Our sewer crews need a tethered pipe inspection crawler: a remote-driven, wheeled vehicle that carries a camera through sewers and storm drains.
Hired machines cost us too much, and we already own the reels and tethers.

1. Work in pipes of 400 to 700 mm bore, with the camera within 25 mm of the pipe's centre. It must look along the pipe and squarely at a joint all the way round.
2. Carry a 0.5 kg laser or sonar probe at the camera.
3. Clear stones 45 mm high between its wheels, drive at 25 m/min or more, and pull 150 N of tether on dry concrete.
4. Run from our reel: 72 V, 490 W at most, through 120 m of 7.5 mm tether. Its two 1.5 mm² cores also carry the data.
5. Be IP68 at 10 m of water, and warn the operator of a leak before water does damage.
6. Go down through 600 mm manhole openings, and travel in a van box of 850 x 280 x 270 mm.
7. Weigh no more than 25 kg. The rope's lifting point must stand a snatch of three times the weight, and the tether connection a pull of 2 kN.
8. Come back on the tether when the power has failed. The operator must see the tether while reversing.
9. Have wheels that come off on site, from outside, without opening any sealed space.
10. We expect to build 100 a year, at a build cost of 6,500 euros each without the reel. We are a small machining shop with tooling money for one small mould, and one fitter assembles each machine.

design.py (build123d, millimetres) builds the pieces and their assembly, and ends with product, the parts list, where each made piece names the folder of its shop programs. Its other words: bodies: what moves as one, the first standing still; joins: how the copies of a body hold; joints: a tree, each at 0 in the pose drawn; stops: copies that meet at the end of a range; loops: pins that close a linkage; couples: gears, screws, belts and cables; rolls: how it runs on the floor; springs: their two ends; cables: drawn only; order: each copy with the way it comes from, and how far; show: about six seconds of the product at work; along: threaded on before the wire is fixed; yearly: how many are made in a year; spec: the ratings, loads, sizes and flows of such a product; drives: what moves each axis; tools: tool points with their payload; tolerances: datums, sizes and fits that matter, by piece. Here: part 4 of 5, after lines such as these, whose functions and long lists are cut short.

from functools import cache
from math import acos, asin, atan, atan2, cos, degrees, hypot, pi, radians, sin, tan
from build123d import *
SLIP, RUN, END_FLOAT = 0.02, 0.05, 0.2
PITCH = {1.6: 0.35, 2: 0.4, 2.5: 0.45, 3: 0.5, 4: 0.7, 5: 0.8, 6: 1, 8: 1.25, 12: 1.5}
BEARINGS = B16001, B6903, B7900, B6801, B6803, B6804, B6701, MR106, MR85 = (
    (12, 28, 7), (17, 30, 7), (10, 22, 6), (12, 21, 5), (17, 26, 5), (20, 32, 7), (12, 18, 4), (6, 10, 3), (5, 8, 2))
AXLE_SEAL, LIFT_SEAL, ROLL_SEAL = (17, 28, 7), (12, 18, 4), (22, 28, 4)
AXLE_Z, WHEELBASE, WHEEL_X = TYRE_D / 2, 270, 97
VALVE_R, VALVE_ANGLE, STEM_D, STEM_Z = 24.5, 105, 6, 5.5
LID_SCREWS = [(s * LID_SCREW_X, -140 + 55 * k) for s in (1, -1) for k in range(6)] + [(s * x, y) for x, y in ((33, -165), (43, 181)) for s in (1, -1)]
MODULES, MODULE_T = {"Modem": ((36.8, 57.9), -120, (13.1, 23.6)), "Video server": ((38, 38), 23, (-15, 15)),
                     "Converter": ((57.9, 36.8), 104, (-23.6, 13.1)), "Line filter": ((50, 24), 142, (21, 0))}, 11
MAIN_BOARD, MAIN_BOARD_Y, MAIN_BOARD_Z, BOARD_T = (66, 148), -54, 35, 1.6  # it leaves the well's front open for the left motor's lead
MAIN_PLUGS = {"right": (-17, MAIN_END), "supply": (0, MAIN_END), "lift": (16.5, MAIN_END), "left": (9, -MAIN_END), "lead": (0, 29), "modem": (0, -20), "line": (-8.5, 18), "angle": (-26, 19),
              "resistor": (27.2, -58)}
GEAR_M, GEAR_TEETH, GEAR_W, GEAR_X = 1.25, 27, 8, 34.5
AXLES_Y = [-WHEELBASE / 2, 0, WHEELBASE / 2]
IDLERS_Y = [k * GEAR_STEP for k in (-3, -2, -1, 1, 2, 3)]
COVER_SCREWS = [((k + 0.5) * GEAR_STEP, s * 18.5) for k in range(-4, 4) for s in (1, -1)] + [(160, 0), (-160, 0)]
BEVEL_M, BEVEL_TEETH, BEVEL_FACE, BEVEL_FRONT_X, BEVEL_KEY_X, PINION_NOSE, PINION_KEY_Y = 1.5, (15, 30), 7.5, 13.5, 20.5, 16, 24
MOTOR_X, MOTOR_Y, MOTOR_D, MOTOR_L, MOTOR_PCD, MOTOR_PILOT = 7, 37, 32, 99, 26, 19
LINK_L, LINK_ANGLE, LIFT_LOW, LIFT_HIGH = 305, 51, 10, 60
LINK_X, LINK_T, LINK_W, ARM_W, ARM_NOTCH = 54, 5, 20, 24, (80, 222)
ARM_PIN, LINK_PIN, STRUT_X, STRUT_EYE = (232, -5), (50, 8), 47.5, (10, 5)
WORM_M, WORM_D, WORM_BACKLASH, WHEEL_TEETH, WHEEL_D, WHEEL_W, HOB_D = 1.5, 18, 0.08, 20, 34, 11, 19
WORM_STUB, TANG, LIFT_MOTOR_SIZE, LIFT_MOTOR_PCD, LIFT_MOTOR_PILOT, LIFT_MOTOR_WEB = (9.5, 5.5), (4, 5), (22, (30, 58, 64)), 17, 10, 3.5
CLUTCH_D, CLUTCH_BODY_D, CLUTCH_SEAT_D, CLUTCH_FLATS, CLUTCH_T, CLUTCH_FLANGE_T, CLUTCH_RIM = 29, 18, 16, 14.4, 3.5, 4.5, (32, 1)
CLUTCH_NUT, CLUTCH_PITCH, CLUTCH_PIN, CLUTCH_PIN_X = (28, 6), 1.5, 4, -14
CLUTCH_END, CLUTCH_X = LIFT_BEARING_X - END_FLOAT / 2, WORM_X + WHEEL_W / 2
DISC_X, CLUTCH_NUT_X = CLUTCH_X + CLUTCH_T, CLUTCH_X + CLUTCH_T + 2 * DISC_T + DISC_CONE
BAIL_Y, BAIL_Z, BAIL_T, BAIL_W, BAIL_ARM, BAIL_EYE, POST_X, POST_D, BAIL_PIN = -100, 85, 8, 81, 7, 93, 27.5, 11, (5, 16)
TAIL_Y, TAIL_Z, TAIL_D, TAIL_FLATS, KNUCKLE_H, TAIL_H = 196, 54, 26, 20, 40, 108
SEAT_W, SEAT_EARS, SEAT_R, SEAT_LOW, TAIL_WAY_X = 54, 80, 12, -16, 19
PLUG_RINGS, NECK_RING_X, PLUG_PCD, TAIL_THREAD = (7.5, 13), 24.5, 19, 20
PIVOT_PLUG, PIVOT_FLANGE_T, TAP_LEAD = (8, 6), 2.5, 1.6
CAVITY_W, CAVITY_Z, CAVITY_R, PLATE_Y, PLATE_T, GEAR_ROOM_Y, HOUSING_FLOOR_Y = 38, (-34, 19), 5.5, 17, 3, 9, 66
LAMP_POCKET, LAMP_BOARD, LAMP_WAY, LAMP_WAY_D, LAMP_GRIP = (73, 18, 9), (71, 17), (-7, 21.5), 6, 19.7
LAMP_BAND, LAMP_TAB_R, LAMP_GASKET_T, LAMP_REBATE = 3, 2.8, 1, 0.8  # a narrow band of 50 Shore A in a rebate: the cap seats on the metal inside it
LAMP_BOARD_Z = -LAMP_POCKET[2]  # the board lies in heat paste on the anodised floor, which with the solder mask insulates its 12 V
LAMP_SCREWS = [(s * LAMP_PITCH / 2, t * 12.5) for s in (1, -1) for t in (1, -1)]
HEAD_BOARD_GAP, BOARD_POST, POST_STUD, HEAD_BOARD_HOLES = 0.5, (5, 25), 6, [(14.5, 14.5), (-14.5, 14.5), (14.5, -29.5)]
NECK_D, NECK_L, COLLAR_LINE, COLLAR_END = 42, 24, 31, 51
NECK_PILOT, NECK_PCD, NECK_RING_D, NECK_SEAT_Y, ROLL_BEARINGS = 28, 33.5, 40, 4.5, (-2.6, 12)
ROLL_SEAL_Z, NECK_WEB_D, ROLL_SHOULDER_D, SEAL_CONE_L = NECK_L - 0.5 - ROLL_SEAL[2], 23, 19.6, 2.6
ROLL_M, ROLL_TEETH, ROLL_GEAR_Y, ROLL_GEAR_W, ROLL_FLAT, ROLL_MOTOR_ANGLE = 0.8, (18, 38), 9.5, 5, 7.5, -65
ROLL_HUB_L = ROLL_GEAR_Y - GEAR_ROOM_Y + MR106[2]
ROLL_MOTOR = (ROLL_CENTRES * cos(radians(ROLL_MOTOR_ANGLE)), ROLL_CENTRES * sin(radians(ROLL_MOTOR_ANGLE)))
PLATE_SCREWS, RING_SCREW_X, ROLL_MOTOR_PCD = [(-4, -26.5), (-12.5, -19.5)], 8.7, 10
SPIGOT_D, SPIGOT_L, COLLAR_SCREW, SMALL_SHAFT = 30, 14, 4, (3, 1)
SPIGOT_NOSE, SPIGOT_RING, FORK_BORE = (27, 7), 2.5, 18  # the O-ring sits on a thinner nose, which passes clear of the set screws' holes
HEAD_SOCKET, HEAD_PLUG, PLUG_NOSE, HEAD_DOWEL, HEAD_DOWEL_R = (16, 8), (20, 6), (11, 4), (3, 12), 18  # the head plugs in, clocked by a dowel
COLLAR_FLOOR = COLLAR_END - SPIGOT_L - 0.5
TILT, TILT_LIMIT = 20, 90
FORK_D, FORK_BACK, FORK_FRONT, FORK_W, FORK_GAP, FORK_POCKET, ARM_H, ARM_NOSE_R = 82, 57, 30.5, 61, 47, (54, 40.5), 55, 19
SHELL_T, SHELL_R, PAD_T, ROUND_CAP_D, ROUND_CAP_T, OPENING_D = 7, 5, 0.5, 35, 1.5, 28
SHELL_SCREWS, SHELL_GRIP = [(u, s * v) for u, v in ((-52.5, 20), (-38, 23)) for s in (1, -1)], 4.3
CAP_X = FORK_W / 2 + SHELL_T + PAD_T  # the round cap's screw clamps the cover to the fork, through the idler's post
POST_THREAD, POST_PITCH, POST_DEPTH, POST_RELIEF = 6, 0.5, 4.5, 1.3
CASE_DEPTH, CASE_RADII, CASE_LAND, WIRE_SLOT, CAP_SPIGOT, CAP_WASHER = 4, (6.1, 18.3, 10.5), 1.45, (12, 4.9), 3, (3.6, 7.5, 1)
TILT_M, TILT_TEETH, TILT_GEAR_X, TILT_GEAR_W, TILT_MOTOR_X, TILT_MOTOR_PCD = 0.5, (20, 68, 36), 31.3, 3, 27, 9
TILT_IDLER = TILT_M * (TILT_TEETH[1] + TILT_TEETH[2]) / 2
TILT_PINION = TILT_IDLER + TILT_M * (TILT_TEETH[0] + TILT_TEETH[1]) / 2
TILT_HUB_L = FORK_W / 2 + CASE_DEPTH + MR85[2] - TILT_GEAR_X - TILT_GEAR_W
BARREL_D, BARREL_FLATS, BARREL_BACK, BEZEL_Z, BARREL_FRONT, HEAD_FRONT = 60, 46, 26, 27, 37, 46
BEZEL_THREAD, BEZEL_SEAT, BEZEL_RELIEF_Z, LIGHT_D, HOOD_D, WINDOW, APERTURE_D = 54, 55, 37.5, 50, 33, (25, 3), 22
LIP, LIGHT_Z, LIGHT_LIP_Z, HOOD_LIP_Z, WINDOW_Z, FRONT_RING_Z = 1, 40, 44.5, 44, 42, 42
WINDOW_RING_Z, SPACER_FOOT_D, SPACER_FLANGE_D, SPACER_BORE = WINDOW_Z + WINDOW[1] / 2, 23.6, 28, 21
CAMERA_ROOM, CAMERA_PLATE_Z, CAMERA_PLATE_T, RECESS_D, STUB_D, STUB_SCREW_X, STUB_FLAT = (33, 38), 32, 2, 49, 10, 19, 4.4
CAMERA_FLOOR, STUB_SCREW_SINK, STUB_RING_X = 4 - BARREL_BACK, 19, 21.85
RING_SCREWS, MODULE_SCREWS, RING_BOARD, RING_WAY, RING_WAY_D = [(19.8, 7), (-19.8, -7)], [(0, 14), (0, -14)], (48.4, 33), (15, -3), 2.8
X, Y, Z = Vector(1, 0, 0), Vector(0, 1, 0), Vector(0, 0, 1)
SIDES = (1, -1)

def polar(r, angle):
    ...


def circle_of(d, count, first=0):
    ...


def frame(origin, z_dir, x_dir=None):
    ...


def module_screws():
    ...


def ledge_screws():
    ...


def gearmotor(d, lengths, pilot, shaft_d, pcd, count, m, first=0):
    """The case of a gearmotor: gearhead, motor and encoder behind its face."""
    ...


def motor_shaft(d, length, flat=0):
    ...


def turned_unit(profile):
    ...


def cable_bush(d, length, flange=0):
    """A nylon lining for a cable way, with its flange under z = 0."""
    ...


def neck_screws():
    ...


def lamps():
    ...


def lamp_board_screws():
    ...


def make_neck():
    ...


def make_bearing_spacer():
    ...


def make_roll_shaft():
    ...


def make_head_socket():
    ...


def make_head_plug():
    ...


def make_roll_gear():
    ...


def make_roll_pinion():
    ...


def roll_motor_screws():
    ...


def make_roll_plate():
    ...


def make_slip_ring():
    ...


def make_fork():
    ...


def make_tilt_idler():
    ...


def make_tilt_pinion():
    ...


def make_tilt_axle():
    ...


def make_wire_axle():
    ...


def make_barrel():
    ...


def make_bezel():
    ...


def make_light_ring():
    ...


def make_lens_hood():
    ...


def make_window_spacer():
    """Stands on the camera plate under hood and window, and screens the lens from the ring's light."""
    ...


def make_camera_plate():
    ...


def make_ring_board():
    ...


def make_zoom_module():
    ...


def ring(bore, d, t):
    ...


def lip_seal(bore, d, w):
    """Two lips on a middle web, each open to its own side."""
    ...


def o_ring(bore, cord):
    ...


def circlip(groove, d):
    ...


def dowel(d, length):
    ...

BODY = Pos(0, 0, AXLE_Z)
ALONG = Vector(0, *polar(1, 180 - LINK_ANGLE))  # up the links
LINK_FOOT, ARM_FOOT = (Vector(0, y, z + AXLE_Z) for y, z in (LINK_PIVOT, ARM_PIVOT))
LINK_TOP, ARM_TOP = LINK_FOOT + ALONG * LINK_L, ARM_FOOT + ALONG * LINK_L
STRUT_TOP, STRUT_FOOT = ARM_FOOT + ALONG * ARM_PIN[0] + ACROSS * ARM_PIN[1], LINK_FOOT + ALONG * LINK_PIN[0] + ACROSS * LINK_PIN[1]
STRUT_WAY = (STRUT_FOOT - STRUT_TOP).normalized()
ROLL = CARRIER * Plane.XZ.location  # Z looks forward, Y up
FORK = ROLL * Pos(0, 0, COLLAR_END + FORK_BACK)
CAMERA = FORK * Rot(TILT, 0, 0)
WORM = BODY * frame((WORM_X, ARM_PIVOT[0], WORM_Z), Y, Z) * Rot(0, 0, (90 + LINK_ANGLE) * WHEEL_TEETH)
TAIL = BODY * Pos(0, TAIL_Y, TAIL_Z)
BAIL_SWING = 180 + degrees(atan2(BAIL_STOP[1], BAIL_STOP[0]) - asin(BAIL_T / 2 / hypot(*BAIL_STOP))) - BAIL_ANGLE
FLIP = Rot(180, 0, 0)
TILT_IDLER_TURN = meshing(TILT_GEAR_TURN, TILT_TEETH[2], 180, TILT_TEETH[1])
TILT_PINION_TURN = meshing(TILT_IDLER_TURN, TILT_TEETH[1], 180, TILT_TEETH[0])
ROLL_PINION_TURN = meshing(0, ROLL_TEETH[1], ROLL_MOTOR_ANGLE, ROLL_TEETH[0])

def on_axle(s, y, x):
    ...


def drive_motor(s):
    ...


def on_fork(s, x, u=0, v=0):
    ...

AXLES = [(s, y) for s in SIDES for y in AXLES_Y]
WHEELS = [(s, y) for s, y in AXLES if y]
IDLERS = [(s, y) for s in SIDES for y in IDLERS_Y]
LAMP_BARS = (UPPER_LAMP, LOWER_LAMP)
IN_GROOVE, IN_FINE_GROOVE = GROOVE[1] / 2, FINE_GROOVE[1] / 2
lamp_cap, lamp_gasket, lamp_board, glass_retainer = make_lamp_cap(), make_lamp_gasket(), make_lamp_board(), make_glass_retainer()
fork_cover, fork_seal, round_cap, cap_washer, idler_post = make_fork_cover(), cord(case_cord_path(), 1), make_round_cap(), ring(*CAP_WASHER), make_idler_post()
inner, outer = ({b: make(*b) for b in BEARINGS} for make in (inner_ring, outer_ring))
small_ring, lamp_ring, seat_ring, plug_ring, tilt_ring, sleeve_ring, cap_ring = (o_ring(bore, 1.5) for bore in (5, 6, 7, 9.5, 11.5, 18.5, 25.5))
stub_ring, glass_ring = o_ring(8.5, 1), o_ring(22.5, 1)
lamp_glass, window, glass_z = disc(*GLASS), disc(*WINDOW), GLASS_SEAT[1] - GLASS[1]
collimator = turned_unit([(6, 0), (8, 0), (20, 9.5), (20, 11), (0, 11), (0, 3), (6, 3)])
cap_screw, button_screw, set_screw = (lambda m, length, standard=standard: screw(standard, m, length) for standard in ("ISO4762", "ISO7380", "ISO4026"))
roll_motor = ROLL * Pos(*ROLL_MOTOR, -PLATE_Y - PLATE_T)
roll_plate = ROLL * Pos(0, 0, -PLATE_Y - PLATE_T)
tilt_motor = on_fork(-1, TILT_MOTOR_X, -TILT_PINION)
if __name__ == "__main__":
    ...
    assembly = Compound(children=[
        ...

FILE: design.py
        *[bar * Pos(0, 0, -(LAMP_REBATE + LAMP_GASKET_T) / 2) * lamp_gasket for bar in LAMP_BARS],  # Lamp gasket
        *[bar * Pos(x, y, -LAMP_GRIP) * FLIP * cap_screw(2.5, 25) for bar in LAMP_BARS for x, y in LAMP_SCREWS],  # Lamp cap screw
        *[bar * Pos(0, 0, LAMP_BOARD_Z) * lamp_board for bar in LAMP_BARS],  # Lamp board
        *[bar * Pos(x, y, BOARD_T + LAMP_BOARD_Z) * cap_screw(2, 6) for bar in LAMP_BARS for x, y in lamp_board_screws()],  # Lamp board screw
        *[bar * Pos(x, y, BOARD_T + LAMP_BOARD_Z) * collimator for bar in LAMP_BARS for x, y in lamps()],  # Collimator
        *[bar * Pos(x, y, glass_z) * lamp_glass for bar in LAMP_BARS for x, y in lamps()],  # Lamp glass
        *[bar * Pos(x, y, glass_z - 0.4) * glass_ring for bar in LAMP_BARS for x, y in lamps()],  # Glass O ring
        *[bar * Pos(x, y, 0) * glass_retainer for bar in LAMP_BARS for x, y in lamps()],  # Glass retainer
        ROLL * make_neck(),  # Neck-1
        ROLL * Pos(0, 0, -IN_FINE_GROOVE) * o_ring(NECK_RING_D - 1, 1),  # Neck O ring-1
        *[ROLL * Pos(x, y, -NECK_SEAT_Y) * FLIP * cap_screw(3, 10) for x, y in neck_screws()],  # Neck screw
        *[ROLL * Pos(0, 0, z) * inner[B6803] for z in ROLL_BEARINGS],  # Roll bearing inner
        *[ROLL * Pos(0, 0, z) * outer[B6803] for z in ROLL_BEARINGS],  # Roll bearing outer
        ROLL * Pos(0, 0, ROLL_BEARINGS[0] + B6803[2]) * make_bearing_spacer(),  # Bearing spacer-1
        ROLL * Pos(0, 0, ROLL_SEAL_Z) * lip_seal(*ROLL_SEAL),  # Roll seal-1
        ROLL * make_roll_shaft(),  # Roll shaft-1
        ROLL * Pos(0, 0, COLLAR_FLOOR) * make_head_socket(),  # Head socket-1
        ROLL * Pos(0, HEAD_DOWEL_R, COLLAR_END - HEAD_DOWEL[1] / 2) * dowel(*HEAD_DOWEL),  # Head dowel-1
        ROLL * Pos(0, 0, -ROLL_GEAR_Y - ROLL_GEAR_W) * make_roll_gear(),  # Roll gear-1
        ROLL * Pos(0, 0, -ROLL_GEAR_Y - ROLL_GEAR_W - 1) * circlip(16.2, 20.8),  # Roll circlip-1
        roll_plate * make_roll_plate(),  # Roll plate-1
        *[roll_plate * Pos(x, y, 0) * FLIP * cap_screw(3, 8) for x, y in PLATE_SCREWS],  # Roll plate screw
        roll_motor * gearmotor(16, (14, 31, 36), 5, 3, ROLL_MOTOR_PCD, 2, 2),  # Roll motor-1

        roll_motor * Rot(0, 0, ROLL_PINION_TURN) * motor_shaft(SMALL_SHAFT[0], PLATE_Y + PLATE_T - ROLL_GEAR_Y + ROLL_HUB_L, ROLL_GEAR_W + ROLL_HUB_L),  # Roll motor shaft-1
        *[roll_plate * Pos(x, y, PLATE_T) * cap_screw(2, 6) for x, y in roll_motor_screws()],  # Roll motor screw
        ROLL * Pos(*ROLL_MOTOR, -ROLL_GEAR_Y - ROLL_GEAR_W) * Rot(0, 0, ROLL_PINION_TURN) * make_roll_pinion(),  # Roll pinion-1
        ROLL * Pos(*ROLL_MOTOR, -GEAR_ROOM_Y) * inner[MR106],  # Roll pinion bearing inner-1
        ROLL * Pos(*ROLL_MOTOR, -GEAR_ROOM_Y) * outer[MR106],  # Roll pinion bearing outer-1
        roll_plate * make_slip_ring(),  # Slip ring-1
        roll_plate * turned_unit([(0, -6), (7.9, -6), (7.9, 11), (0, 11)]),  # Slip ring rotor-1
        *[roll_plate * Pos(s * RING_SCREW_X, 0, -1.5) * FLIP * cap_screw(2, 4) for s in SIDES],  # Slip ring screw
        FORK * make_fork(),  # Fork-1
        FORK * Pos(0, 0, -FORK_BACK - SPIGOT_L) * make_head_plug(),  # Head plug-1
        FORK * Pos(0, 0, SPIGOT_RING - FORK_BACK - SPIGOT_L) * o_ring(24.5, 1.5),  # Spigot O ring-1
        *[FORK * frame(way * ((SPIGOT_D - RUN) / 2 - 0.7 + 6) - Z * (FORK_BACK + COLLAR_SCREW), way) * set_screw(4, 6) for way in (X, -Y)],  # Collar set screw
        *[on_fork(s, FORK_W / 2) * fork_cover for s in SIDES],  # Fork cover
        *[on_fork(s, FORK_W / 2 + IN_FINE_GROOVE) * fork_seal for s in SIDES],  # Fork seal
        *[on_fork(s, FORK_W / 2 + SHELL_GRIP, u, v) * cap_screw(2.5, 8) for s in SIDES for u, v in SHELL_SCREWS],  # Fork cover screw
        *[on_fork(s, CAP_X, -TILT_IDLER) * round_cap for s in SIDES],  # Round cap
        *[on_fork(s, CAP_X - CAP_SPIGOT / 2, -TILT_IDLER) * cap_ring for s in SIDES],  # Cap O ring
        *[on_fork(s, CAP_X + ROUND_CAP_T - CAP_WASHER[2], -TILT_IDLER) * cap_washer for s in SIDES],  # Cap screw seal
        *[on_fork(s, CAP_X + ROUND_CAP_T, -TILT_IDLER) * button_screw(3, 8) for s in SIDES],  # Round cap screw
        *[on_fork(s, FORK_W / 2, -TILT_IDLER) * idler_post for s in SIDES],  # Idler post
        *[on_fork(s, FORK_W / 2 - B6701[2]) * inner[B6701] for s in SIDES],  # Tilt bearing inner
        *[on_fork(s, FORK_W / 2 - B6701[2]) * outer[B6701] for s in SIDES],  # Tilt bearing outer
        *[on_fork(s, FORK_W / 2 - B6701[2] - 1) * tilt_ring for s in SIDES],  # Tilt O ring
        tilt_motor * gearmotor(12, (10, 26, 32), 4, 3, TILT_MOTOR_PCD, 2, 1.6, 90),  # Tilt motor-1
        tilt_motor * Rot(0, 0, TILT_PINION_TURN) * motor_shaft(SMALL_SHAFT[0], TILT_GEAR_X + TILT_GEAR_W + TILT_HUB_L - TILT_MOTOR_X, TILT_GEAR_W + TILT_HUB_L),  # Tilt motor shaft-1
        *[on_fork(-1, FORK_W / 2 - 1.7, -TILT_PINION, s * TILT_MOTOR_PCD / 2) * cap_screw(1.6, 4) for s in SIDES],  # Tilt motor screw
        on_fork(-1, TILT_GEAR_X, -TILT_PINION) * Rot(0, 0, TILT_PINION_TURN) * make_tilt_pinion(),  # Tilt pinion-1
        on_fork(-1, FORK_W / 2 + CASE_DEPTH, -TILT_PINION) * inner[MR85],  # Tilt pinion bearing inner-1
        on_fork(-1, FORK_W / 2 + CASE_DEPTH, -TILT_PINION) * outer[MR85],  # Tilt pinion bearing outer-1
        on_fork(-1, TILT_GEAR_X, -TILT_IDLER) * Rot(0, 0, TILT_IDLER_TURN) * make_tilt_idler(),  # Tilt idler-1
        CAMERA * frame((0, 0, 0), -X, Z) * make_tilt_axle(),  # Tilt axle-1
        CAMERA * frame((0, 0, 0), X, Z) * make_wire_axle(),  # Wire axle-1
        CAMERA * frame((CAMERA_ROOM[0] / 2 + 0.3, 0, 0), X) * cable_bush(6, 10),  # Axle bush-1
        *[CAMERA * frame((s * STUB_RING_X, 0, 0), X) * stub_ring for s in SIDES],  # Axle O ring
        *[CAMERA * Pos(s * STUB_SCREW_X, 0, STUB_FLAT + 8) * set_screw(3, 8) for s in SIDES],  # Axle set screw
        CAMERA * make_barrel(),  # Barrel-1
        CAMERA * make_bezel(),  # Bezel-1
        CAMERA * Pos(0, 0, BEZEL_Z + 2.1) * o_ring(52.5, 1.5),  # Bezel O ring-1
        CAMERA * make_light_ring(),  # Light ring-1
        CAMERA * Pos(0, 0, FRONT_RING_Z) * o_ring(LIGHT_D, 1),  # Light O ring-1
        CAMERA * make_lens_hood(),  # Lens hood-1
        CAMERA * Pos(0, 0, FRONT_RING_Z) * o_ring(HOOD_D + 0.5, 1),  # Hood O ring-1
        CAMERA * Pos(0, 0, WINDOW_Z) * window,  # Window-1
        CAMERA * Pos(0, 0, WINDOW_RING_Z) * o_ring(WINDOW[0], 1),  # Window O ring-1
        CAMERA * make_window_spacer(),  # Window spacer-1
        CAMERA * Pos(0, 0, CAMERA_PLATE_Z) * make_camera_plate(),  # Camera plate-1
        CAMERA * Pos(*RING_WAY, CAMERA_PLATE_Z + CAMERA_PLATE_T - 5) * ring(1.5, RING_WAY_D, 5),  # Ring lead sleeve-1
        CAMERA * Pos(0, 0, CAMERA_PLATE_Z) * make_zoom_module(),  # Zoom module-1
        *[CAMERA * Pos(x, y, CAMERA_PLATE_Z + CAMERA_PLATE_T) * cap_screw(2, 5) for x, y in MODULE_SCREWS],  # Zoom module screw
        CAMERA * Pos(0, 0, CAMERA_PLATE_Z + CAMERA_PLATE_T) * make_ring_board(),  # Ring board-1
        *[CAMERA * Pos(x, y, CAMERA_PLATE_Z + CAMERA_PLATE_T + BOARD_T) * cap_screw(2, 8) for x, y in RING_SCREWS],  # Ring board screw
    ])


# ---------------------------------------------------------------- product

def copies(name, first, last=None):
    return [f"{name}-{k}" for k in range(first, (last or first) + 1)]


def share(name, k, each):
    """The k-th lot, counted from 1, of each copies."""
    return copies(name, (k - 1) * each + 1, k * each)


def nth(k, *names):
    return [f"{name}-{k}" for name in names]


def made(name, material, finish, **more):
    return {name: {"folder": name.lower().replace(" ", "_"), "material": material, "finish": finish, **more}}


def bought(names, what, **more):
    return {name: {"bought": what, **more} for name in names.split(", ")}


def holes(m, places, z, depth):
    return [{"male": False, "d": m, "pitch": PITCH[m], "from": [x, y, z], "to": [x, y, z - depth]} for x, y in places]


def thread(male, d, pitch, z0, z1):
    return [{"male": male, "d": d, "pitch": pitch, "from": [0, 0, z0], "to": [0, 0, z1]}]


def point(place, x=0, y=0, z=0):
    return (place * Pos(x, y, z)).position


def heading(place, x=0, y=0, z=1):
    return (point(place, x, y, z) - point(place)).normalized()


def put(names, way, travel=40):
    return {"put": names, "from": way, "travel": travel}


def each(names, way, travel=40):
    return [put([name], way, travel) for name in names]


def aside(name, first, *steps):
    return {"group": name, "steps": [{"put": [first]}, *steps]}


def bearing(name, k):
    return nth(k, f"{name} inner", f"{name} outer")


def hinge(name, on, at, axis, **more):
    return {"name": name, "type": "hinge", "on": on, "moves": name, "at": at, "axis": axis, **more}


BRASS, ALUMINIUM, STAINLESS, FREE_STAINLESS, GEAR_STEEL = "brass C360", "aluminium 6061-T6", "stainless steel 304", "stainless steel 303", "case-hardening steel 16MnCr5"
PIECES = {}
for names, material, finish in [
    ("Tub, Side cover, Gland block", BRASS, "nickel"),
    ("Roll gear, Roll pinion, Tilt idler, Tilt pinion", BRASS, "brass"),
    ("Pivot bush", "phosphor bronze", "bronze"),
    ("Axle gear, Idler gear", GEAR_STEEL, "steel"),
    ("Worm, Clutch hub, Clutch plate", "alloy steel 42CrMo4", "steel"),
    ("End axle, Middle axle", "stainless steel 420", "stainless steel"),
    ("Bail spring", "stainless spring steel 301", "stainless steel"),
    ("Lift arm, Lift link, Bail, Tail seat", STAINLESS, "stainless steel"),
    ("Wheel hub, Small hub, Lift shaft, Seal cap, Long sleeve, Short sleeve, Strut sleeve, Bail post, Tail knuckle, Tail pivot, Tail sleeve, "
     "Neck, Roll shaft, Round cap, Idler post, Tilt axle, Wire axle", FREE_STAINLESS, "stainless steel"),
    ("Lid, Motor bracket, Worm plate, Lift motor plate, Carrier, Rear housing, Upper lamp bar, Lower lamp bar, Lamp cap, Glass retainer, Bearing spacer, Roll plate, Fork, Fork cover, Barrel, "
     "Camera plate", ALUMINIUM, "aluminium"),
    ("Bezel", ALUMINIUM, "#6a6d75 anodised aluminium"),
    ("Lens hood, Window spacer, Hub cap", ALUMINIUM, "black anodised aluminium"),
    ("Light ring", "acrylic", "white plastic"),
    ("Small tyre", "rubber NR", "black rubber"),
    ("Side seal, Block gasket, Housing gasket, Lamp gasket", "rubber NBR", "black rubber"),
    ("Main board, Head board, Lamp board, Ring board", "FR4", "green plastic"),
    ("Long bail pin", FREE_STAINLESS, "stainless steel"),
]:
    for name in names.split(", "):
        PIECES |= made(name, material, finish)
PIECES["Bail spring"]["flexible"] = True
PIVOT_TOP = SEAT_W / 2 + PIVOT_FLANGE_T
for name, *planned in [("Tail knuckle", False, TAIL_THREAD, 1, KNUCKLE_H - 2, KNUCKLE_H - 9), ("Tail sleeve", True, TAIL_THREAD, 1, KNUCKLE_H - 2, KNUCKLE_H - 8),
                       ("Tail pivot", False, PIVOT_PLUG[0], 1, PIVOT_TOP, PIVOT_TOP - PIVOT_PLUG[1] - TAP_LEAD), ("Clutch hub", True, CLUTCH_SEAT_D, CLUTCH_PITCH, CLUTCH_END, DISC_X),
                       ("Bezel", False, BEZEL_THREAD, 1, BEZEL_Z + 5, BEZEL_RELIEF_Z), ("Barrel", True, BEZEL_THREAD, 1, BEZEL_Z + 6.2, BARREL_FRONT),
                       ("Idler post", True, POST_THREAD, POST_PITCH, -POST_RELIEF, -POST_DEPTH)]:
    PIECES[name]["threads"] = thread(*planned)
PIECES["Fork"]["threads"] = [{"male": False, "d": POST_THREAD, "pitch": POST_PITCH, "from": [s * FORK_W / 2, 0, -TILT_IDLER], "to": [s * (FORK_W / 2 - POST_DEPTH - POST_PITCH), 0, -TILT_IDLER]} for s in SIDES]
# Every screw, set screw and stud goes in with medium thread locker, which also keeps the water out of bare threads in anodised pieces; the joins do not list it
for names, what in [
    ("Lid screw, Neck screw, Resistor screw", "ISO4762 M3x10"), ("Ledge screw", "ISO4762 M3x12"), ("Module screw, Block screw, Housing screw", "ISO4762 M3x16"), ("Main board screw", "ISO4762 M3x20"),
    ("Roll plate screw, Clip screw, Sensor screw", "ISO4762 M3x8"), ("Rim bolt", "ISO4762 M5x10"), ("Post screw", "ISO4762 M4x16"), ("Seat screw", "ISO4762 M4x14"), ("Upper bar screw", "ISO4762 M4x70"),
    ("Lower bar screw", "ISO4762 M4x35"), ("Lift motor screw, Tail pivot screw, Lamp board screw, Roll motor screw", "ISO4762 M2x6"), ("Slip ring screw", "ISO4762 M2x4"),
    ("Zoom module screw", "ISO4762 M2x5"), ("Ring board screw", "ISO4762 M2x8"), ("Tilt motor screw", "ISO4762 M1.6x4"), ("Head board screw", "ISO4762 M2.5x6"),
    ("Lamp cap screw", "ISO4762 M2.5x25"), ("Fork cover screw", "ISO4762 M2.5x8"), ("Hub screw", "ISO7380 M4x12"), ("Wheel screw", "ISO7380 M8x16"), ("Small wheel screw", "ISO7380 M6x12"),
    ("Arm screw", "ISO7380 M5x12"), ("Top pivot screw", "ISO7380 M5x35"), ("Short sleeve screw", "ISO7380 M5x20"), ("Strut screw", "ISO7380 M4x14"),
    ("Cover screw", "ISO7380 M4x10"), ("Round cap screw, Drive motor screw", "ISO7380 M3x8"), ("Pinion screw", "ISO7380 M3x6"),
    ("Collar set screw", "ISO4026 M4x6"), ("Axle set screw", "ISO4026 M3x8"),
    ("Rim nut", "ISO7040 M5"), ("Strut washer", "ISO7089 M4"), ("Lid dowel", "ISO2338 4x10"), ("Head dowel", "ISO2338 3x12"),
    ("Bail pin", "half-length grooved pin ISO 8741 5 x 16"),
    ("Small washer", "large washer ISO 7093 M6"), ("Arm washer", "large washer ISO 7093 M5"), ("Pinion washer", "large washer ISO 7093 M3"),
    ("Cap screw seal", "bonded seal M3 with NBR lip, 3.6 x 7.5 x 1"),
]:
    PIECES |= bought(names, what, material=STAINLESS, finish="stainless steel")
for name, size in [("Cover bearing", 6903), ("Pinion bearing", 6804), ("Lift bearing", 6801), ("Roll bearing", 6803)]:
    PIECES |= bought(f"{name} inner, {name} outer", f"BEARING {size}")
for name, what in [("Tub bearing", "deep-groove ball bearing 16001, 12 x 28 x 7, C0 2.4 kN"), ("Worm bearing", "angular-contact ball bearing 7900 A, 10 x 22 x 6, 30 degrees, C0 1.4 kN"),
                   ("Tilt bearing", "thin-section ball bearing 6701, 12 x 18 x 4"), ("Roll pinion bearing", "miniature ball bearing MR106, 6 x 10 x 3"),
                   ("Tilt pinion bearing", "miniature ball bearing MR85, 5 x 8 x 2")]:
    PIECES |= bought(f"{name} inner, {name} outer", what, material="bearing steel 100Cr6", finish="steel")
for names, what in [("Post O ring", "ORING 5x1.5"), ("Lamp O ring", "ORING 6x1.5"), ("Pivot O ring", "ORING 9.5x1.5"), ("Tilt O ring, Pivot neck O ring", "ORING 11.5x1.5"),
                    ("Sleeve O ring, Seal cap O ring", "ORING 18.5x1.5"), ("Seat O ring", "ORING 7x1.5"), ("Axle O ring", "ORING 8.5x1"), ("Cap O ring", "ORING 25.5x1.5"),
                    ("Spigot O ring", "ORING 24.5x1.5"), ("Neck O ring", "ORING 39x1"), ("Bezel O ring", "ORING 52.5x1.5"), ("Glass O ring", "ORING 22.5x1"), ("Light O ring", "ORING 50x1"),
                    ("Hood O ring", "ORING 33.5x1"), ("Window O ring", "ORING 25x1"), ("Lid seal", "O-ring 248 x 2 NBR"), ("Fork seal", "O-ring 52 x 1 NBR"),
                    *[(name, "two-way twin-lip pressure shaft seal {} x {} x {}, 3 bar".format(*size)) for name, size in (("Axle seal", AXLE_SEAL), ("Lift seal", LIFT_SEAL), ("Roll seal", ROLL_SEAL))]]:
    PIECES |= bought(names, what, material="rubber NBR", finish="black rubber")
DRIVE_MOTOR = "DC motor 24 V 90 W 7070 rpm with gearhead 66:1 (6 N m, 9 N m peak, keyed 8 mm shaft) and encoder, 32 mm"
LIFT_GEARMOTOR = "DC motor 24 V 20 W with gearhead 455:1 (15 rpm, 1.5 N m, 6 mm shaft with two flats) and encoder, 22 mm"
ROLL_GEARMOTOR = "DC motor 12 V 3 W with gearhead 370:1 (0.55 N m), slip clutch (0.8 N m) and encoder, 16 mm"
TILT_GEARMOTOR = "DC motor 12 V 2 W with gearhead 380:1 (0.33 N m), slip clutch (0.5 N m) and encoder, 12 mm"
for name, what, grams, threads in [("Drive motor", DRIVE_MOTOR, 440, holes(3, circle_of(MOTOR_PCD, 4, 45), 0, 6)), ("Lift motor", LIFT_GEARMOTOR, 140, holes(2, circle_of(LIFT_MOTOR_PCD, 3, 90), 0, 4)),
                                   ("Roll motor", ROLL_GEARMOTOR, 34, holes(2, circle_of(ROLL_MOTOR_PCD, 2), 0, 4)), ("Tilt motor", TILT_GEARMOTOR, 15, holes(1.6, circle_of(TILT_MOTOR_PCD, 2, 90), 0, 3.2))]:
    PIECES |= bought(name, what, grams=grams, finish="steel", threads=threads) | bought(f"{name} shaft", what, material="steel C45", finish="steel")
PIECES["Drive motor shaft"]["threads"] = holes(3, [(0, 0)], MOTOR_Y - PINION_NOSE, 6.5)
PIECES |= (
    bought("Idler bearing", "drawn-cup needle bearing HK0810, 8 x 12 x 10, C0 4 kN", material="bearing steel 100Cr6", finish="steel", grams=3)
    | bought("Idler pin", "hardened and ground dowel pin ISO 8734 A 8 x 26", material="bearing steel 100Cr6", finish="steel")
    | bought("Worm dowel", "ISO2338 3x10")
    | bought("Worm shim", "shim rings DIN 988 16 x 22, picked to suit, 0.5 nominal", material="spring steel", finish="steel")
    | bought("Worm wheel", "throated worm wheel of aluminium bronze, module 1.5, 20 teeth, for a single-start 18 mm worm, bored 16", material="bronze", finish="bronze", grams=44)
    | bought("Clutch pin", "slotted spring pin ISO 8752 4 x 18", material="spring steel", finish="blackened steel")
    | bought("Cable clip", "nylon P-clip for 8 mm", material="PA6", finish="white plastic")
    | bought("Pivot plug", "hexagon-socket screw plug M8 x 1 with NBR sealing ring", material=STAINLESS, finish="stainless steel", threads=thread(True, PIVOT_PLUG[0], 1, 0, -PIVOT_PLUG[1]))
    | bought("Head socket", "keyed 14-cavity socket insert with 12 contacts, 16 mm, 2 A", finish="black plastic", grams=3)
    | bought("Head plug", "keyed 14-cavity plug insert with 12 contacts, 20 mm, 2 A, wired to a six-way header and two leads", finish="black plastic", grams=4)
    | bought("Gear key, Bevel key", "parallel key DIN 6885 B 4 x 4 x 8", material="steel C45", finish="steel")
    | bought("Pinion key", "parallel key DIN 6885 A 2 x 2 x 14", material="steel C45", finish="steel")
    | bought("Disc spring", "disc spring 31.5 x 16.3 x 2, 2.75 high, 6.2 kN at three quarters of its travel", material="spring steel", finish="blackened steel")
    | bought("Lift magnet", "diametrically magnetised ring magnet 20 x 15 x 4", finish="nickel", grams=4)
    | bought("Lift sensor", "off-axis magnetic angle sensor with flange and lead, absolute, 5 V 15 mA, ratiometric output", finish="black plastic", grams=4)
    | bought("Clutch nut", "slotted round nut DIN 70852 M16 x 1.5", material="steel C45", finish="blackened steel", threads=thread(False, CLUTCH_SEAT_D, CLUTCH_PITCH, 0, CLUTCH_NUT[1]))
    | bought("Core bush", "flanged nylon cable bush 6 x 4.5 x 23", material="PA6", finish="white plastic")
    | bought("Lead bush", "flanged nylon cable bush 9 x 7.5 x 15", material="PA6", finish="white plastic")
    | bought("Knuckle bush", "nylon cable bush 9 x 7.5 x 10", material="PA6", finish="white plastic")
    | bought("Axle bush", "nylon cable bush 6 x 4.5 x 10", material="PA6", finish="white plastic")
    | bought("Ring lead sleeve", "silicone cable sleeve 2.8 x 1.5 x 5", material="silicone", finish="black rubber")
    | bought("Wheel key", "parallel key DIN 6885 A 5 x 5 x 14", material=STAINLESS, finish="stainless steel")
    | bought("Bevel circlip", "circlip DIN 471 12 x 1", material="spring steel", finish="blackened steel", flexible=True)
    | bought("Roll circlip", "circlip DIN 471 17 x 1", material="spring steel", finish="blackened steel", flexible=True)
    | bought("Bevel wheel", "hardened straight bevel gear, module 1.5, 30 teeth", material=GEAR_STEEL, finish="blackened steel")
    | bought("Bevel pinion", "hardened straight bevel gear, module 1.5, 15 teeth, keyed 8 mm bore, ground 20 mm hub", material=GEAR_STEEL, finish="blackened steel")
    | bought("Tyre", "pneumatic block-tread tyre 200 x 50 with inner tube", material="rubber NR", finish="black rubber", grams=520)
    | bought("Outer rim, Inner rim", "pressed steel half of a 4-inch split rim", material="steel DC01", finish="#f0902a paint")
    | bought("Tyre valve", "angled Schrader tube valve with cap", material="rubber EPDM", finish="black rubber", grams=8)
    | bought("Gas spring tube", "stainless gas spring 4/12, 150 N, 195 long, stroke 50", material=STAINLESS, finish="stainless steel", grams=42)
    | bought("Gas spring rod", "stainless gas spring 4/12, 150 N, 195 long, stroke 50", material=STAINLESS, finish="chrome", grams=13)
    | bought("Main board spacer", "spacer sleeve 3.2 x 5.5 x 11", material=BRASS, finish="brass")
    | bought("Head board spacer", "hexagon standoff M2.5 x 25, male and female", material=BRASS, finish="brass",
             threads=thread(True, 2.5, PITCH[2.5], 0, -POST_STUD) + holes(2.5, [(0, 0)], BOARD_POST[1], POST_STUD))
    | bought("Modem", "power-line Ethernet modem module with three-port switch and 12 V output, 36 to 75 V 4 W", finish="black plastic", grams=35)
    | bought("Video server", "one-channel analogue video encoder module with Ethernet and serial port, 12 V 2 W", finish="black plastic", grams=18)
    | bought("Line filter", "power-line decoupling filter with two series chokes and a modem tap on the line side, 100 V 10 A", finish="black plastic", grams=35)
    | bought("Converter", "quarter-brick DC converter 36 to 75 V to 24 V 400 W with input fuse", finish="black plastic", grams=75)
    | bought("Braking resistor", "non-inductive thick-film resistor TO-247, 10 ohm 100 W, insulated, with leads and plug", finish="black plastic", grams=6)
    | bought("Fill valve", "gas fill valve M8 with sealing washer and cap", material=BRASS, finish="nickel", threads=thread(True, 8, PITCH[8], 0, -7))
    | bought("Gland", "GLAND M12", material=BRASS, finish="nickel")  # the IP68 kind, with an O-ring under its hexagon
    | bought("Tether socket", "sealed keyed two-pole socket 125 V 10 A", finish="black plastic", grams=6)
    | bought("Tether plug", "sealed keyed two-pole tether plug 125 V 10 A, with the aramid braid potted into its steel shell for 2 kN", finish="stainless steel", grams=20)
    | bought("Tether bush", "strain relief bush for 7.5 mm cable", material="rubber EPDM", finish="#e8502a rubber")
    | bought("Rear camera", "sealed 12 mm bullet camera with LED light, 12 V 2 W", finish="black plastic", grams=10)
    | bought("Collimator", "LED collimator lens 20 mm, 30 degrees", material="acrylic", finish="#fffbe8 plastic")
    | bought("Lamp glass", "toughened glass disc 24 x 2", material="glass", finish="clear")
    | bought("Window", "sapphire window 25 x 3", material="glass", finish="clear", grams=6)
    | bought("Slip ring", "capsule slip ring, 12 ways, 2 A", finish="black plastic", grams=9)
    | bought("Slip ring rotor", "capsule slip ring, 12 ways, 2 A", finish="black plastic", grams=2)
    | bought("Zoom module", "8 megapixel 10x zoom camera module with video encoder and gravity sensor, 12 V 3 W", finish="black plastic", grams=70, threads=holes(2, MODULE_SCREWS, 0, 4))
)

SIDE_NAMES = {1: "left", -1: "right"}
AXLE_NAMES = dict(zip(AXLES_Y, ("drive", "middle wheel", "rear wheel")))
BODIES = {"frame": ["Tub-1"]}
JOINS, JOINTS, COUPLES, LOOPS, DRIVES = [], [], [], [], []
ORDER = [{"put": ["Tub-1"]}]
WHEEL_ORDER, LINK_ORDER = [], {}

for n, s in enumerate(SIDES, 1):
    side, out, train = SIDE_NAMES[s], X * s, {}
    for y in IDLERS_Y:
        k, name = IDLERS.index((s, y)) + 1, f"{side} idler {IDLERS_Y.index(y) + 1}"
        train[y] = (name, f"Idler gear-{k}")
        BODIES[name] = nth(k, "Idler gear", "Idler bearing")
        JOINS += [[f"Idler bearing-{k}", f"Idler gear-{k}", "press"], [f"Idler pin-{k}", "Tub-1", "press"]]
        ORDER += [put(nth(k, "Idler pin"), out), aside(name, f"Idler gear-{k}", put(nth(k, "Idler bearing"), out)), put([f"@{name}"], out)]
    for y in AXLES_Y:
        k, name = AXLES.index((s, y)) + 1, f"{side} {AXLE_NAMES[y]}"
        train[y] = (name, f"Axle gear-{k}")
        keyed = heading(on_axle(s, y, 0), 1, 0, 0)
        BODIES[name] = nth(k, "Axle gear", "Gear key", "Wheel key", "Tub bearing inner", "Cover bearing inner")
        JOINS += [[f"Tub bearing outer-{k}", "Tub-1", "press"], [f"Cover bearing outer-{k}", f"Side cover-{n}", "press"], [f"Axle seal-{k}", f"Side cover-{n}", "press"]]
        WHEEL_ORDER.append(put(nth(k, "Wheel key"), keyed, 10))
        if y:
            w = WHEELS.index((s, y)) + 1
            shaft = f"End axle-{w}"
            BODIES[name] += [shaft, *nth(w, "Wheel hub", "Tyre", "Outer rim", "Inner rim", "Tyre valve", "Hub cap", "Wheel screw"), *share("Hub screw", w, 4), *share("Rim bolt", w, 4), *share("Rim nut", w, 4)]
            # The tube's air presses the beads on both rim halves, and the valve is part of the tube
            JOINS += [[f"Tyre-{w}", f"Outer rim-{w}", "press"], [f"Tyre valve-{w}", f"Outer rim-{w}", "press"]]
            valve = {"put": nth(w, "Tyre valve"), "path": [heading(on_axle(s, y, 0), *polar(1, VALVE_ANGLE), 0) * -9, out * 40]}
            WHEEL_ORDER += [aside(f"wheel {w}", f"Wheel hub-{w}", *each(nth(w, "Inner rim", "Tyre", "Outer rim"), out, 70), valve, put(share("Rim bolt", w, 4), -out), put(share("Rim nut", w, 4), out),
                                  put(nth(w, "Hub cap"), out), put(share("Hub screw", w, 4), out)),
                            *each([f"@wheel {w}", f"Wheel screw-{w}"], out, 60)]
        else:
            shaft = f"Middle axle-{n}"
            BODIES[name] += [shaft, *nth(n, "Bevel wheel", "Bevel key", "Bevel circlip", "Small hub", "Small tyre", "Small washer", "Small wheel screw")]
            JOINS += [[f"Small tyre-{n}", f"Small hub-{n}", "glue"], [f"Bevel circlip-{n}", shaft, "snap"]]
            WHEEL_ORDER[-1:-1] = [aside(f"small wheel {n}", f"Small hub-{n}", put(nth(n, "Small tyre"), -out))]
            middle_wheel = each([f"@small wheel {n}", *nth(n, "Small washer", "Small wheel screw")], out, 60)
        ORDER += [put(bearing("Tub bearing", k), out), aside(f"axle {k}", shaft, put(nth(k, "Gear key"), keyed, 10), put(nth(k, "Axle gear"), -out)), put([f"@axle {k}"], out, 50)]
        if not y:
            WHEEL_ORDER += middle_wheel
    seats = range(3 * n - 2, 3 * n + 1)
    ORDER += [aside(f"{side} cover", f"Side cover-{n}", *[put(bearing("Cover bearing", k), -out) for k in seats], put(nth(n, "Side seal"), -out)),
              put([f"@{side} cover"], out, 60), put(share("Cover screw", n, len(COVER_SCREWS)), out), put(share("Axle seal", n, 3), out, 60)]
    row = sorted(train)
    JOINTS += [hinge(train[y][0], "frame", [s * GEAR_X, y, AXLE_Z], X) for y in row]
    COUPLES += [{"follows": train[b][0], "drive": train[a][0], "ratio": -1, "between": [train[b][1], train[a][1]]} for a, b in zip(row, row[1:])]
    BODIES[f"{side} motor"] = nth(n, "Drive motor shaft", "Bevel pinion", "Pinion key", "Pinion washer", "Pinion screw", "Pinion bearing inner")
    JOINS.append([f"Pinion bearing outer-{n}", f"Motor bracket-{n}", "press"])
    JOINTS.append(hinge(f"{side} motor", "frame", point(drive_motor(s)), Y))
    COUPLES.append({"follows": f"{side} motor", "drive": f"{side} middle wheel", "ratio": BEVEL_TEETH[1] / BEVEL_TEETH[0], "between": nth(n, "Bevel pinion", "Bevel wheel")})
    DRIVES.append({"joint": f"{side} drive", "by": nth(n, "Drive motor", "Drive motor shaft"), "rated": 11, "peak": 15, "speed": 320})  # 6 and 9 N m doubled by the bevels, less five meshes

for n, s in enumerate(SIDES, 1):
    ORDER += [{"put": nth(n, "Bevel key"), "path": [Y * (6 * s), Z * 60]}, {"put": nth(n, "Bevel wheel"), "path": [X * (-16.5 * s), Z * 70]}, {"put": nth(n, "Bevel circlip"), "path": [X * (-4 * s), Z * 60]}]
for n, s in enumerate(SIDES, 1):
    ORDER += [aside(f"drive {n}", f"Motor bracket-{n}", put(nth(n, "Drive motor", "Drive motor shaft"), Y * -s), put(share("Drive motor screw", n, 4), Y * s),
                    {"put": nth(n, "Pinion key"), "path": [X * (2 * s), Y * (30 * s)]}, put(bearing("Pinion bearing", n), Y * s), *each(nth(n, "Bevel pinion", "Pinion washer", "Pinion screw"), Y * s)),
              {"put": [f"@drive {n}"], "path": [Y * (-8.5 * s), Z * 70]}]

TAIL_ORDER = aside(
    "tail", "Tail seat-1", put(["Tail knuckle-1"], Z),
    *[step for n, s in enumerate(SIDES, 1) for step in (
        aside(f"tail pivot {n}", f"Tail pivot-{n}", *each([*nth(n, "Pivot neck O ring"), *share("Pivot O ring", n, 2)[::-1]], X * -s, 25)), put([f"@tail pivot {n}"], X * s),
        put(share("Tail pivot screw", n, 3), X * s))],
    put(["Knuckle bush-1"], Z), put(["Tether socket-1"], Z), put(["Pivot plug-1"], X), put(["Pivot plug-2"], -X), put(copies("Seat O ring", 1, 2), -Y))
ORDER += [
    aside("worm unit", "Lift motor plate-1", put(nth(1, "Lift motor", "Lift motor shaft"), Y), put(copies("Lift motor screw", 1, 3), -Y), put(bearing("Worm bearing", 2), -Y), put(["Worm-1"], -Y),
          put(bearing("Worm bearing", 1), -Y), aside("worm plate", "Worm plate-1", put(["Worm shim-1"], Y)), put(["@worm plate"], -Y)),
    put(copies("Worm dowel", 1, 4), Z), put(["@worm unit"], Z), put(copies("Ledge screw", 1, len(ledge_screws())), Z),
    put(copies("Main board spacer", 1, 6), Z), put(["Main board-1"], Z), put(copies("Main board screw", 1, 6), Z),
    put(copies("Cable clip", 1, 2), Z), put(copies("Clip screw", 1, 2), Z), put(["Fill valve-1"], Y), put(["Lid seal-1"], Z), put(copies("Lid dowel", 1, 2), Z),
    aside("lid", "Lid-1", put(copies("Core bush", 1, 2), -Y, 30),
          aside("clutch", "Clutch hub-1", *each(["Worm wheel-1", "Clutch plate-1", *copies("Disc spring", 1, 2), "Clutch nut-1"], X), put(["Lift magnet-1"], -X)), put(["@clutch"], -Z, 50),
          put(["Lift shaft-1"], X, 120), put(["Clutch pin-1"], -ALONG), put(["Lift sensor-1"], -Z), put(copies("Sensor screw", 1, 2), -Z),
          *[step for n, s in enumerate(SIDES, 1) for step in (
              put(bearing("Lift bearing", n), X * s), aside(f"seal cap {n}", f"Seal cap-{n}", put(nth(n, "Lift seal"), X * s), put(nth(n, "Seal cap O ring"), X * -s, 10)), put([f"@seal cap {n}"], X * s))],
          put(copies("Post O ring", 1, 2), Z), put(copies("Bail post", 1, 2), Z), put(copies("Post screw", 1, 2), -Z),
          aside("gland block", "Gland block-1", put(["Gland-1"], -Y)), put(["Block gasket-1"], Z), put(["@gland block"], Z), put(copies("Block screw", 1, 2), -Z), put(["Lead bush-1"], -Z),
          put(["Bail-1"], Z), aside("spring pin", "Long bail pin-1", put(["Bail spring-1"], X)), {"put": ["@spring pin"], "path": [X * -20, Z * 40]}, put(["Bail pin-1"], -X),
          TAIL_ORDER, put(["@tail"], Y), put(copies("Seat screw", 1, 4), Y), put(nth(1, *MODULES), -Z), put(copies("Module screw", 1, len(module_screws())), -Z),
          *each(nth(1, "Braking resistor", "Resistor screw"), -Z)),
    put(["@lid"], Z, 60), put(copies("Lid screw", 1, len(LID_SCREWS)), Z, 50), put(["Tether plug-1"], Z),
    aside("sleeve", "Tail sleeve-1", put(["Sleeve O ring-1"], -Z, 15), put(["Tether bush-1"], Z)), put(["@sleeve"], Z, 60),
]

SIGHT = heading(CAMERA)
LAMP_ORDER = [aside(f"lamp bar {n}", bar, put(nth(n, "Lamp board"), -Y), put(share("Lamp board screw", n, 2), -Y), put(share("Collimator", n, 3), -Y), put(nth(n, "Lamp gasket"), -Y),
                    aside(f"lamp cap {n}", f"Lamp cap-{n}", *[put(share(name, n, 3), Y) for name in ("Lamp glass", "Glass O ring", "Glass retainer")]),
                    put([f"@lamp cap {n}"], -Y), put(share("Lamp cap screw", n, 4), Y, 60))
              for n, bar in enumerate(("Upper lamp bar-1", "Lower lamp bar-1"), 1)]
# The tilt motor's lead is drawn out of the fork's bore and plugged to the head plug, which then goes in on its coil.
HEAD_ORDER = aside(
    "head", "Fork-1", put(nth(1, "Tilt motor", "Tilt motor shaft"), X, 70), put(copies("Tilt motor screw", 1, 2), -X), put(["Head plug-1"], Y),
    *[step for n, s in enumerate(SIDES, 1) for step in (put(nth(n, "Tilt O ring"), X * s), put(bearing("Tilt bearing", n), X * s), put(nth(n, "Idler post"), X * s))],
    put(["Barrel-1"], -Y, 80),
    *[step for n, s, axle in zip((1, 2), SIDES, ("Wire axle-1", "Tilt axle-1")) for step in (
        aside(f"stub {n}", axle, put(nth(n, "Axle O ring"), X * -s, 10), *[put(["Axle bush-1"], -X)] * (s > 0)), put([f"@stub {n}"], X * s))],
    put(copies("Axle set screw", 1, 2), SIGHT), put(["Tilt pinion-1"], -X), put(["Tilt idler-1"], -X),
    aside("zoom", "Camera plate-1", put(["Ring lead sleeve-1"], SIGHT), put(["Zoom module-1"], -SIGHT), put(copies("Zoom module screw", 1, 2), SIGHT)), put(["@zoom"], SIGHT, 70),
    put(["Ring board-1"], SIGHT), put(copies("Ring board screw", 1, 2), SIGHT), put(["Window spacer-1"], SIGHT), put(["Bezel O ring-1"], SIGHT),
    aside("bezel", "Bezel-1", aside("light ring", "Light ring-1", put(["Light O ring-1"], SIGHT, 10)), put(["@light ring"], -SIGHT),
          aside("hood", "Lens hood-1", *each(["Hood O ring-1", "Window O ring-1", "Window-1"], -SIGHT, 10)), put(["@hood"], -SIGHT)), put(["@bezel"], SIGHT),
    *[step for n, s in enumerate(SIDES, 1) for step in (
        aside(f"fork cover {n}", f"Fork cover-{n}", put(nth(n, "Fork seal"), X * -s), *[put(bearing("Tilt pinion bearing", 1), X)] * (s < 0)),
        put([f"@fork cover {n}"], X * s), put(share("Fork cover screw", n, 4), X * s),
        aside(f"round cap {n}", f"Round cap-{n}", put(nth(n, "Cap O ring"), X * -s, 10)), *each([f"@round cap {n}", *nth(n, "Cap screw seal", "Round cap screw")], X * s))],
    put(["Spigot O ring-1"], Y, 15))
CARRIER_ORDER = aside(
    "carrier", "Carrier-1",
    aside("neck", "Neck-1", put(bearing("Roll bearing", 2), Y), put(["Bearing spacer-1"], Y), put(bearing("Roll bearing", 1), Y), put(["Roll seal-1"], -Y)),
    put(["Neck O ring-1"], -Y), put(["@neck"], -Y), put(copies("Neck screw", 1, 3), Y, 60), put(bearing("Roll pinion bearing", 1), Y, 50),
    put(["Roll shaft-1"], -Y, 60), put(["Roll gear-1"], Y, 50), put(["Roll circlip-1"], Y),
    aside("roll drive", "Roll plate-1", put(nth(1, "Roll motor", "Roll motor shaft"), Y), put(copies("Roll motor screw", 1, 2), -Y), put(["Roll pinion-1"], -Y),
          put(["Slip ring-1", "Slip ring rotor-1"], Y), put(copies("Slip ring screw", 1, 2), Y)),
    put(["@roll drive"], Y, 50), put(copies("Roll plate screw", 1, 2), Y), put(["Head socket-1"], -Y), put(["Head dowel-1"], -Y),
    *LAMP_ORDER, put(["Lamp O ring-1"], Z), put(["@lamp bar 1"], Z), put(copies("Upper bar screw", 1, 2), -Z, 80), put(["Rear camera-1"], Y),
    put(["Lamp O ring-2"], -Z), put(["@lamp bar 2"], -Z), put(copies("Lower bar screw", 1, 2), -Z),
    put(copies("Head board spacer", 1, 3), Y), put(["Head board-1"], Y), put(copies("Head board screw", 1, 3), Y),
    aside("rear housing", "Rear housing-1", put(["Gland-2"], Y, 50), put(["Fill valve-2"], X)),
    put(["Housing gasket-1"], Y), put(["@rear housing"], Y), put(copies("Housing screw", 1, 4), Y, 70),
    HEAD_ORDER, put(["@head"], -Y), put(["Collar set screw-1"], X), put(["Collar set screw-2"], -Z, 15))

BODIES["lift"] = [*nth(1, "Lift shaft", "Clutch hub", "Clutch pin", "Worm wheel", "Clutch plate", "Clutch nut", "Lift magnet"), *copies("Disc spring", 1, 2)]
BODIES["carrier"] = [*nth(1, "Carrier", "Rear housing", "Housing gasket", "Rear camera", "Head board", "Upper lamp bar", "Lower lamp bar", "Neck", "Neck O ring", "Bearing spacer", "Roll seal", "Roll plate",
                          "Roll motor", "Roll pinion bearing outer", "Slip ring"), "Gland-2", "Fill valve-2",
                     *[c for name, count in [("Housing screw", 4), ("Head board spacer", 3), ("Head board screw", 3), ("Upper bar screw", 2), ("Lower bar screw", 2), ("Lamp O ring", 2), ("Lamp cap", 2),
                                             ("Lamp gasket", 2), ("Lamp cap screw", 8), ("Lamp board", 2), ("Lamp board screw", 4), ("Collimator", 6), ("Lamp glass", 6), ("Neck screw", 3),
                                             ("Glass O ring", 6), ("Glass retainer", 6),
                                             ("Roll bearing outer", 2), ("Roll plate screw", 2), ("Roll motor screw", 2), ("Slip ring screw", 2), ("Long sleeve", 4), ("Top pivot screw", 4)]
                       for c in copies(name, 1, count)]]
BODIES["head roll"] = [*nth(1, "Roll shaft", "Roll gear", "Roll circlip", "Slip ring rotor", "Head socket", "Head dowel", "Head plug", "Fork", "Spigot O ring", "Tilt motor", "Tilt pinion bearing outer"),
                  *copies("Fork cover screw", 1, 8),
                  *[c for k in (1, 2) for c in nth(k, "Roll bearing inner", "Collar set screw", "Fork cover", "Fork seal", "Round cap", "Cap O ring", "Cap screw seal", "Round cap screw", "Idler post",
                                                   "Tilt bearing outer", "Tilt O ring", "Tilt motor screw")]]
BODIES["tilt"] = [*nth(1, "Barrel", "Tilt axle", "Wire axle", "Axle bush", "Bezel", "Bezel O ring", "Light ring", "Light O ring", "Lens hood", "Hood O ring", "Window", "Window O ring",
                       "Window spacer", "Camera plate", "Ring lead sleeve", "Zoom module", "Ring board"),
                  *[c for k in (1, 2) for c in nth(k, "Tilt bearing inner", "Axle O ring", "Axle set screw", "Zoom module screw", "Ring board screw")]]
BODIES |= {"worm": [*nth(1, "Worm", "Lift motor shaft"), *copies("Worm bearing inner", 1, 2)], "roll pinion": nth(1, "Roll pinion", "Roll motor shaft", "Roll pinion bearing inner"),
           "tilt idler": ["Tilt idler-1"], "tilt pinion": nth(1, "Tilt pinion", "Tilt motor shaft", "Tilt pinion bearing inner"), "bail": ["Bail-1"],
           "tail": nth(1, "Tail knuckle", "Knuckle bush", "Tail sleeve", "Sleeve O ring", "Tether socket", "Tether plug", "Tether bush")}

JOINTS += [
    hinge("lift", "frame", ARM_FOOT, -X, range=[LIFT_LOW - LINK_ANGLE, LIFT_HIGH - LINK_ANGLE]),
    hinge("worm", "frame", point(WORM), Y),
    hinge("carrier", "lift", ARM_TOP, X, range=[LIFT_LOW - LINK_ANGLE, LIFT_HIGH - LINK_ANGLE]),
    hinge("head roll", "carrier", point(ROLL), -Y),
    hinge("roll pinion", "carrier", point(ROLL, *ROLL_MOTOR), -Y),
    hinge("tilt", "head roll", point(FORK), X, range=[-TILT_LIMIT - TILT, TILT_LIMIT - TILT]),
    hinge("tilt idler", "head roll", point(FORK, z=-TILT_IDLER), X),
    hinge("tilt pinion", "head roll", point(FORK, z=-TILT_PINION), X),
    hinge("tail", "frame", point(TAIL), -X, range=[0, 90], holds_by="load"),  # the tether swings it; upright, it rests on the drag of its O-rings
    hinge("bail", "frame", point(BODY, 0, BAIL_Y, BAIL_Z), X, range=[0, round(BAIL_SWING, 1)], holds_by="hand"),
]
COUPLES += [
    {"follows": "worm", "drive": "lift", "ratio": WHEEL_TEETH, "between": ["Worm-1", "Worm wheel-1"]},
    {"follows": "roll pinion", "drive": "head roll", "ratio": -ROLL_TEETH[1] / ROLL_TEETH[0], "between": ["Roll pinion-1", "Roll gear-1"]},
    {"follows": "tilt idler", "drive": "tilt", "ratio": -TILT_TEETH[2] / TILT_TEETH[1], "between": ["Tilt idler-1", "Tilt axle-1"]},
    {"follows": "tilt pinion", "drive": "tilt idler", "ratio": -TILT_TEETH[1] / TILT_TEETH[0], "between": ["Tilt pinion-1", "Tilt idler-1"]},
]
DRIVES += [
    {"joint": "lift", "by": nth(1, "Lift motor", "Lift motor shaft"), "rated": 12, "peak": 14, "speed": 4.5},  # 1.5 N m through a 20:1 worm of 40 per cent; the driver's current limit sets the peak
    {"joint": "head roll", "by": nth(1, "Roll motor", "Roll motor shaft"), "rated": 1, "peak": 1.5, "speed": 40},
    {"joint": "tilt", "by": nth(1, "Tilt motor", "Tilt motor shaft"), "rated": 0.5, "peak": 0.8, "speed": 40},
]
# Glue is retaining compound on shafts and the smallest bearing, silicone on the slip ring's rotor and the collimators, and elastic polyurethane on rear camera, sockets and plug, which are pushed onto shoulders in use.
JOINS += [
    ["Roll pinion-1", "Roll motor shaft-1", "glue"], ["Tilt pinion-1", "Tilt motor shaft-1", "glue"], ["Roll circlip-1", "Roll shaft-1", "snap"], ["Roll seal-1", "Neck-1", "press"],
    ["Slip ring rotor-1", "Roll shaft-1", "glue"], ["Rear camera-1", "Upper lamp bar-1", "glue"], ["Tether socket-1", "Tail knuckle-1", "glue"], ["Tether bush-1", "Tail sleeve-1", "press"],
    ["Head socket-1", "Roll shaft-1", "glue"], ["Head plug-1", "Fork-1", "glue"], ["Head dowel-1", "Roll shaft-1", "press"], ["Clutch pin-1", "Lift shaft-1", "press"],
    ["Roll pinion bearing outer-1", "Carrier-1", "press"], ["Tilt pinion bearing outer-1", "Fork cover-2", "glue"], ["Long bail pin-1", "Bail post-1", "press"], ["Bail pin-1", "Bail post-2", "press"],
    ["Lead bush-1", "Lid-1", "press"], ["Knuckle bush-1", "Tail knuckle-1", "press"], ["Ring lead sleeve-1", "Camera plate-1", "press"], ["Lift magnet-1", "Clutch hub-1", "glue"],
    ["Axle bush-1", "Wire axle-1", "press"], *[[pin, "Tub-1", "press"] for pin in copies("Worm dowel", 1, 4)],
    *[[lens, f"Lamp board-{n}", "glue"] for n in (1, 2) for lens in share("Collimator", n, 3)],
]

for n, s in enumerate(SIDES, 1):
    side, out = SIDE_NAMES[s], X * s
    arm_bush, top_bush, foot_bush = share("Pivot bush", n, 3)
    top_pin, foot_pin = (nth(k, "Strut sleeve", "Strut washer", "Strut screw") for k in (2 * n - 1, 2 * n))
    BODIES["lift"] += [*nth(n, "Lift arm", "Arm washer", "Arm screw", "Lift bearing inner"), arm_bush, *top_pin]
    BODIES |= {f"{side} link": [f"Lift link-{n}", top_bush, foot_bush, *foot_pin], f"{side} spring tube": nth(n, "Gas spring tube"), f"{side} spring rod": nth(n, "Gas spring rod")}
    JOINTS += [hinge(f"{side} link", "frame", LINK_FOOT + out * LINK_X, -X, range=[LIFT_LOW - LINK_ANGLE, LIFT_HIGH - LINK_ANGLE]),
               hinge(f"{side} spring tube", "lift", STRUT_TOP + out * STRUT_X, X, range=[-3, 3]),
               {"name": f"{side} spring rod", "type": "slide", "on": f"{side} spring tube", "moves": f"{side} spring rod", "at": STRUT_FOOT + out * STRUT_X, "axis": STRUT_WAY, "range": [-22, 5]}]
    LOOPS += [{"between": [f"{side} link", "carrier"], "at": LINK_TOP + out * LINK_X, "axis": X}, {"between": [f"{side} spring rod", f"{side} link"], "at": STRUT_FOOT + out * STRUT_X, "axis": X}]
    JOINS += [[arm_bush, f"Lift arm-{n}", "press"], [top_bush, f"Lift link-{n}", "press"], [foot_bush, f"Lift link-{n}", "press"], [f"Seal cap-{n}", "Lid-1", "press"],
              [f"Lift seal-{n}", f"Seal cap-{n}", "press"], [f"Lid dowel-{n}", "Tub-1", "press"], [f"Tilt bearing outer-{n}", "Fork-1", "press"], [f"Core bush-{n}", "Lid-1", "press"]]
    LINK_ORDER[s] = [
        aside(f"{side} links", f"Lift arm-{n}", put([arm_bush], out), put([top_pin[0]], -out), put(nth(n, "Gas spring tube", "Gas spring rod"), -out), *each(top_pin[1:], -out), put([foot_pin[0]], out),
              aside(f"{side} link", f"Lift link-{n}", put([top_bush, foot_bush], out)), put([f"@{side} link"], out), *each(foot_pin[1:], -out)),
        *each([*(c for k in (n + 2, n + 4) for c in nth(k, "Short sleeve", "Short sleeve screw")), f"Short sleeve-{n}", f"@{side} links",
               *nth(n, "Short sleeve screw", "Arm washer", "Arm screw")], out)]
ORDER += [*LINK_ORDER[1], put(share("Long sleeve", 1, 2), -X), CARRIER_ORDER, put(["@carrier"], -X, 120), put(share("Top pivot screw", 1, 2), X),
          put(share("Long sleeve", 2, 2), -X), *LINK_ORDER[-1], put(share("Top pivot screw", 2, 2), -X), *WHEEL_ORDER]


def run(body, place, *marks):
    """Points of a cable on one body, each with the cable's direction there."""
    return [[body, point(place, *at), heading(place, *way)] for at, way in marks]


def cable(d, finish, *runs):
    return {"d": d, "finish": finish, "through": [mark for part in runs for mark in part]}


def main_plug(name, z, shift=0, aft=0):
    return MAIN_PLUGS[name][0] + shift, MAIN_PLUGS[name][1] + MAIN_BOARD_Y + aft, MAIN_BOARD_Z + z


def module_end(name, s, x, z):
    """A place on a module's rear (s = 1) or front end."""
    (width, length), at, screw = MODULES[name]
    return x, at + s * length / 2, z
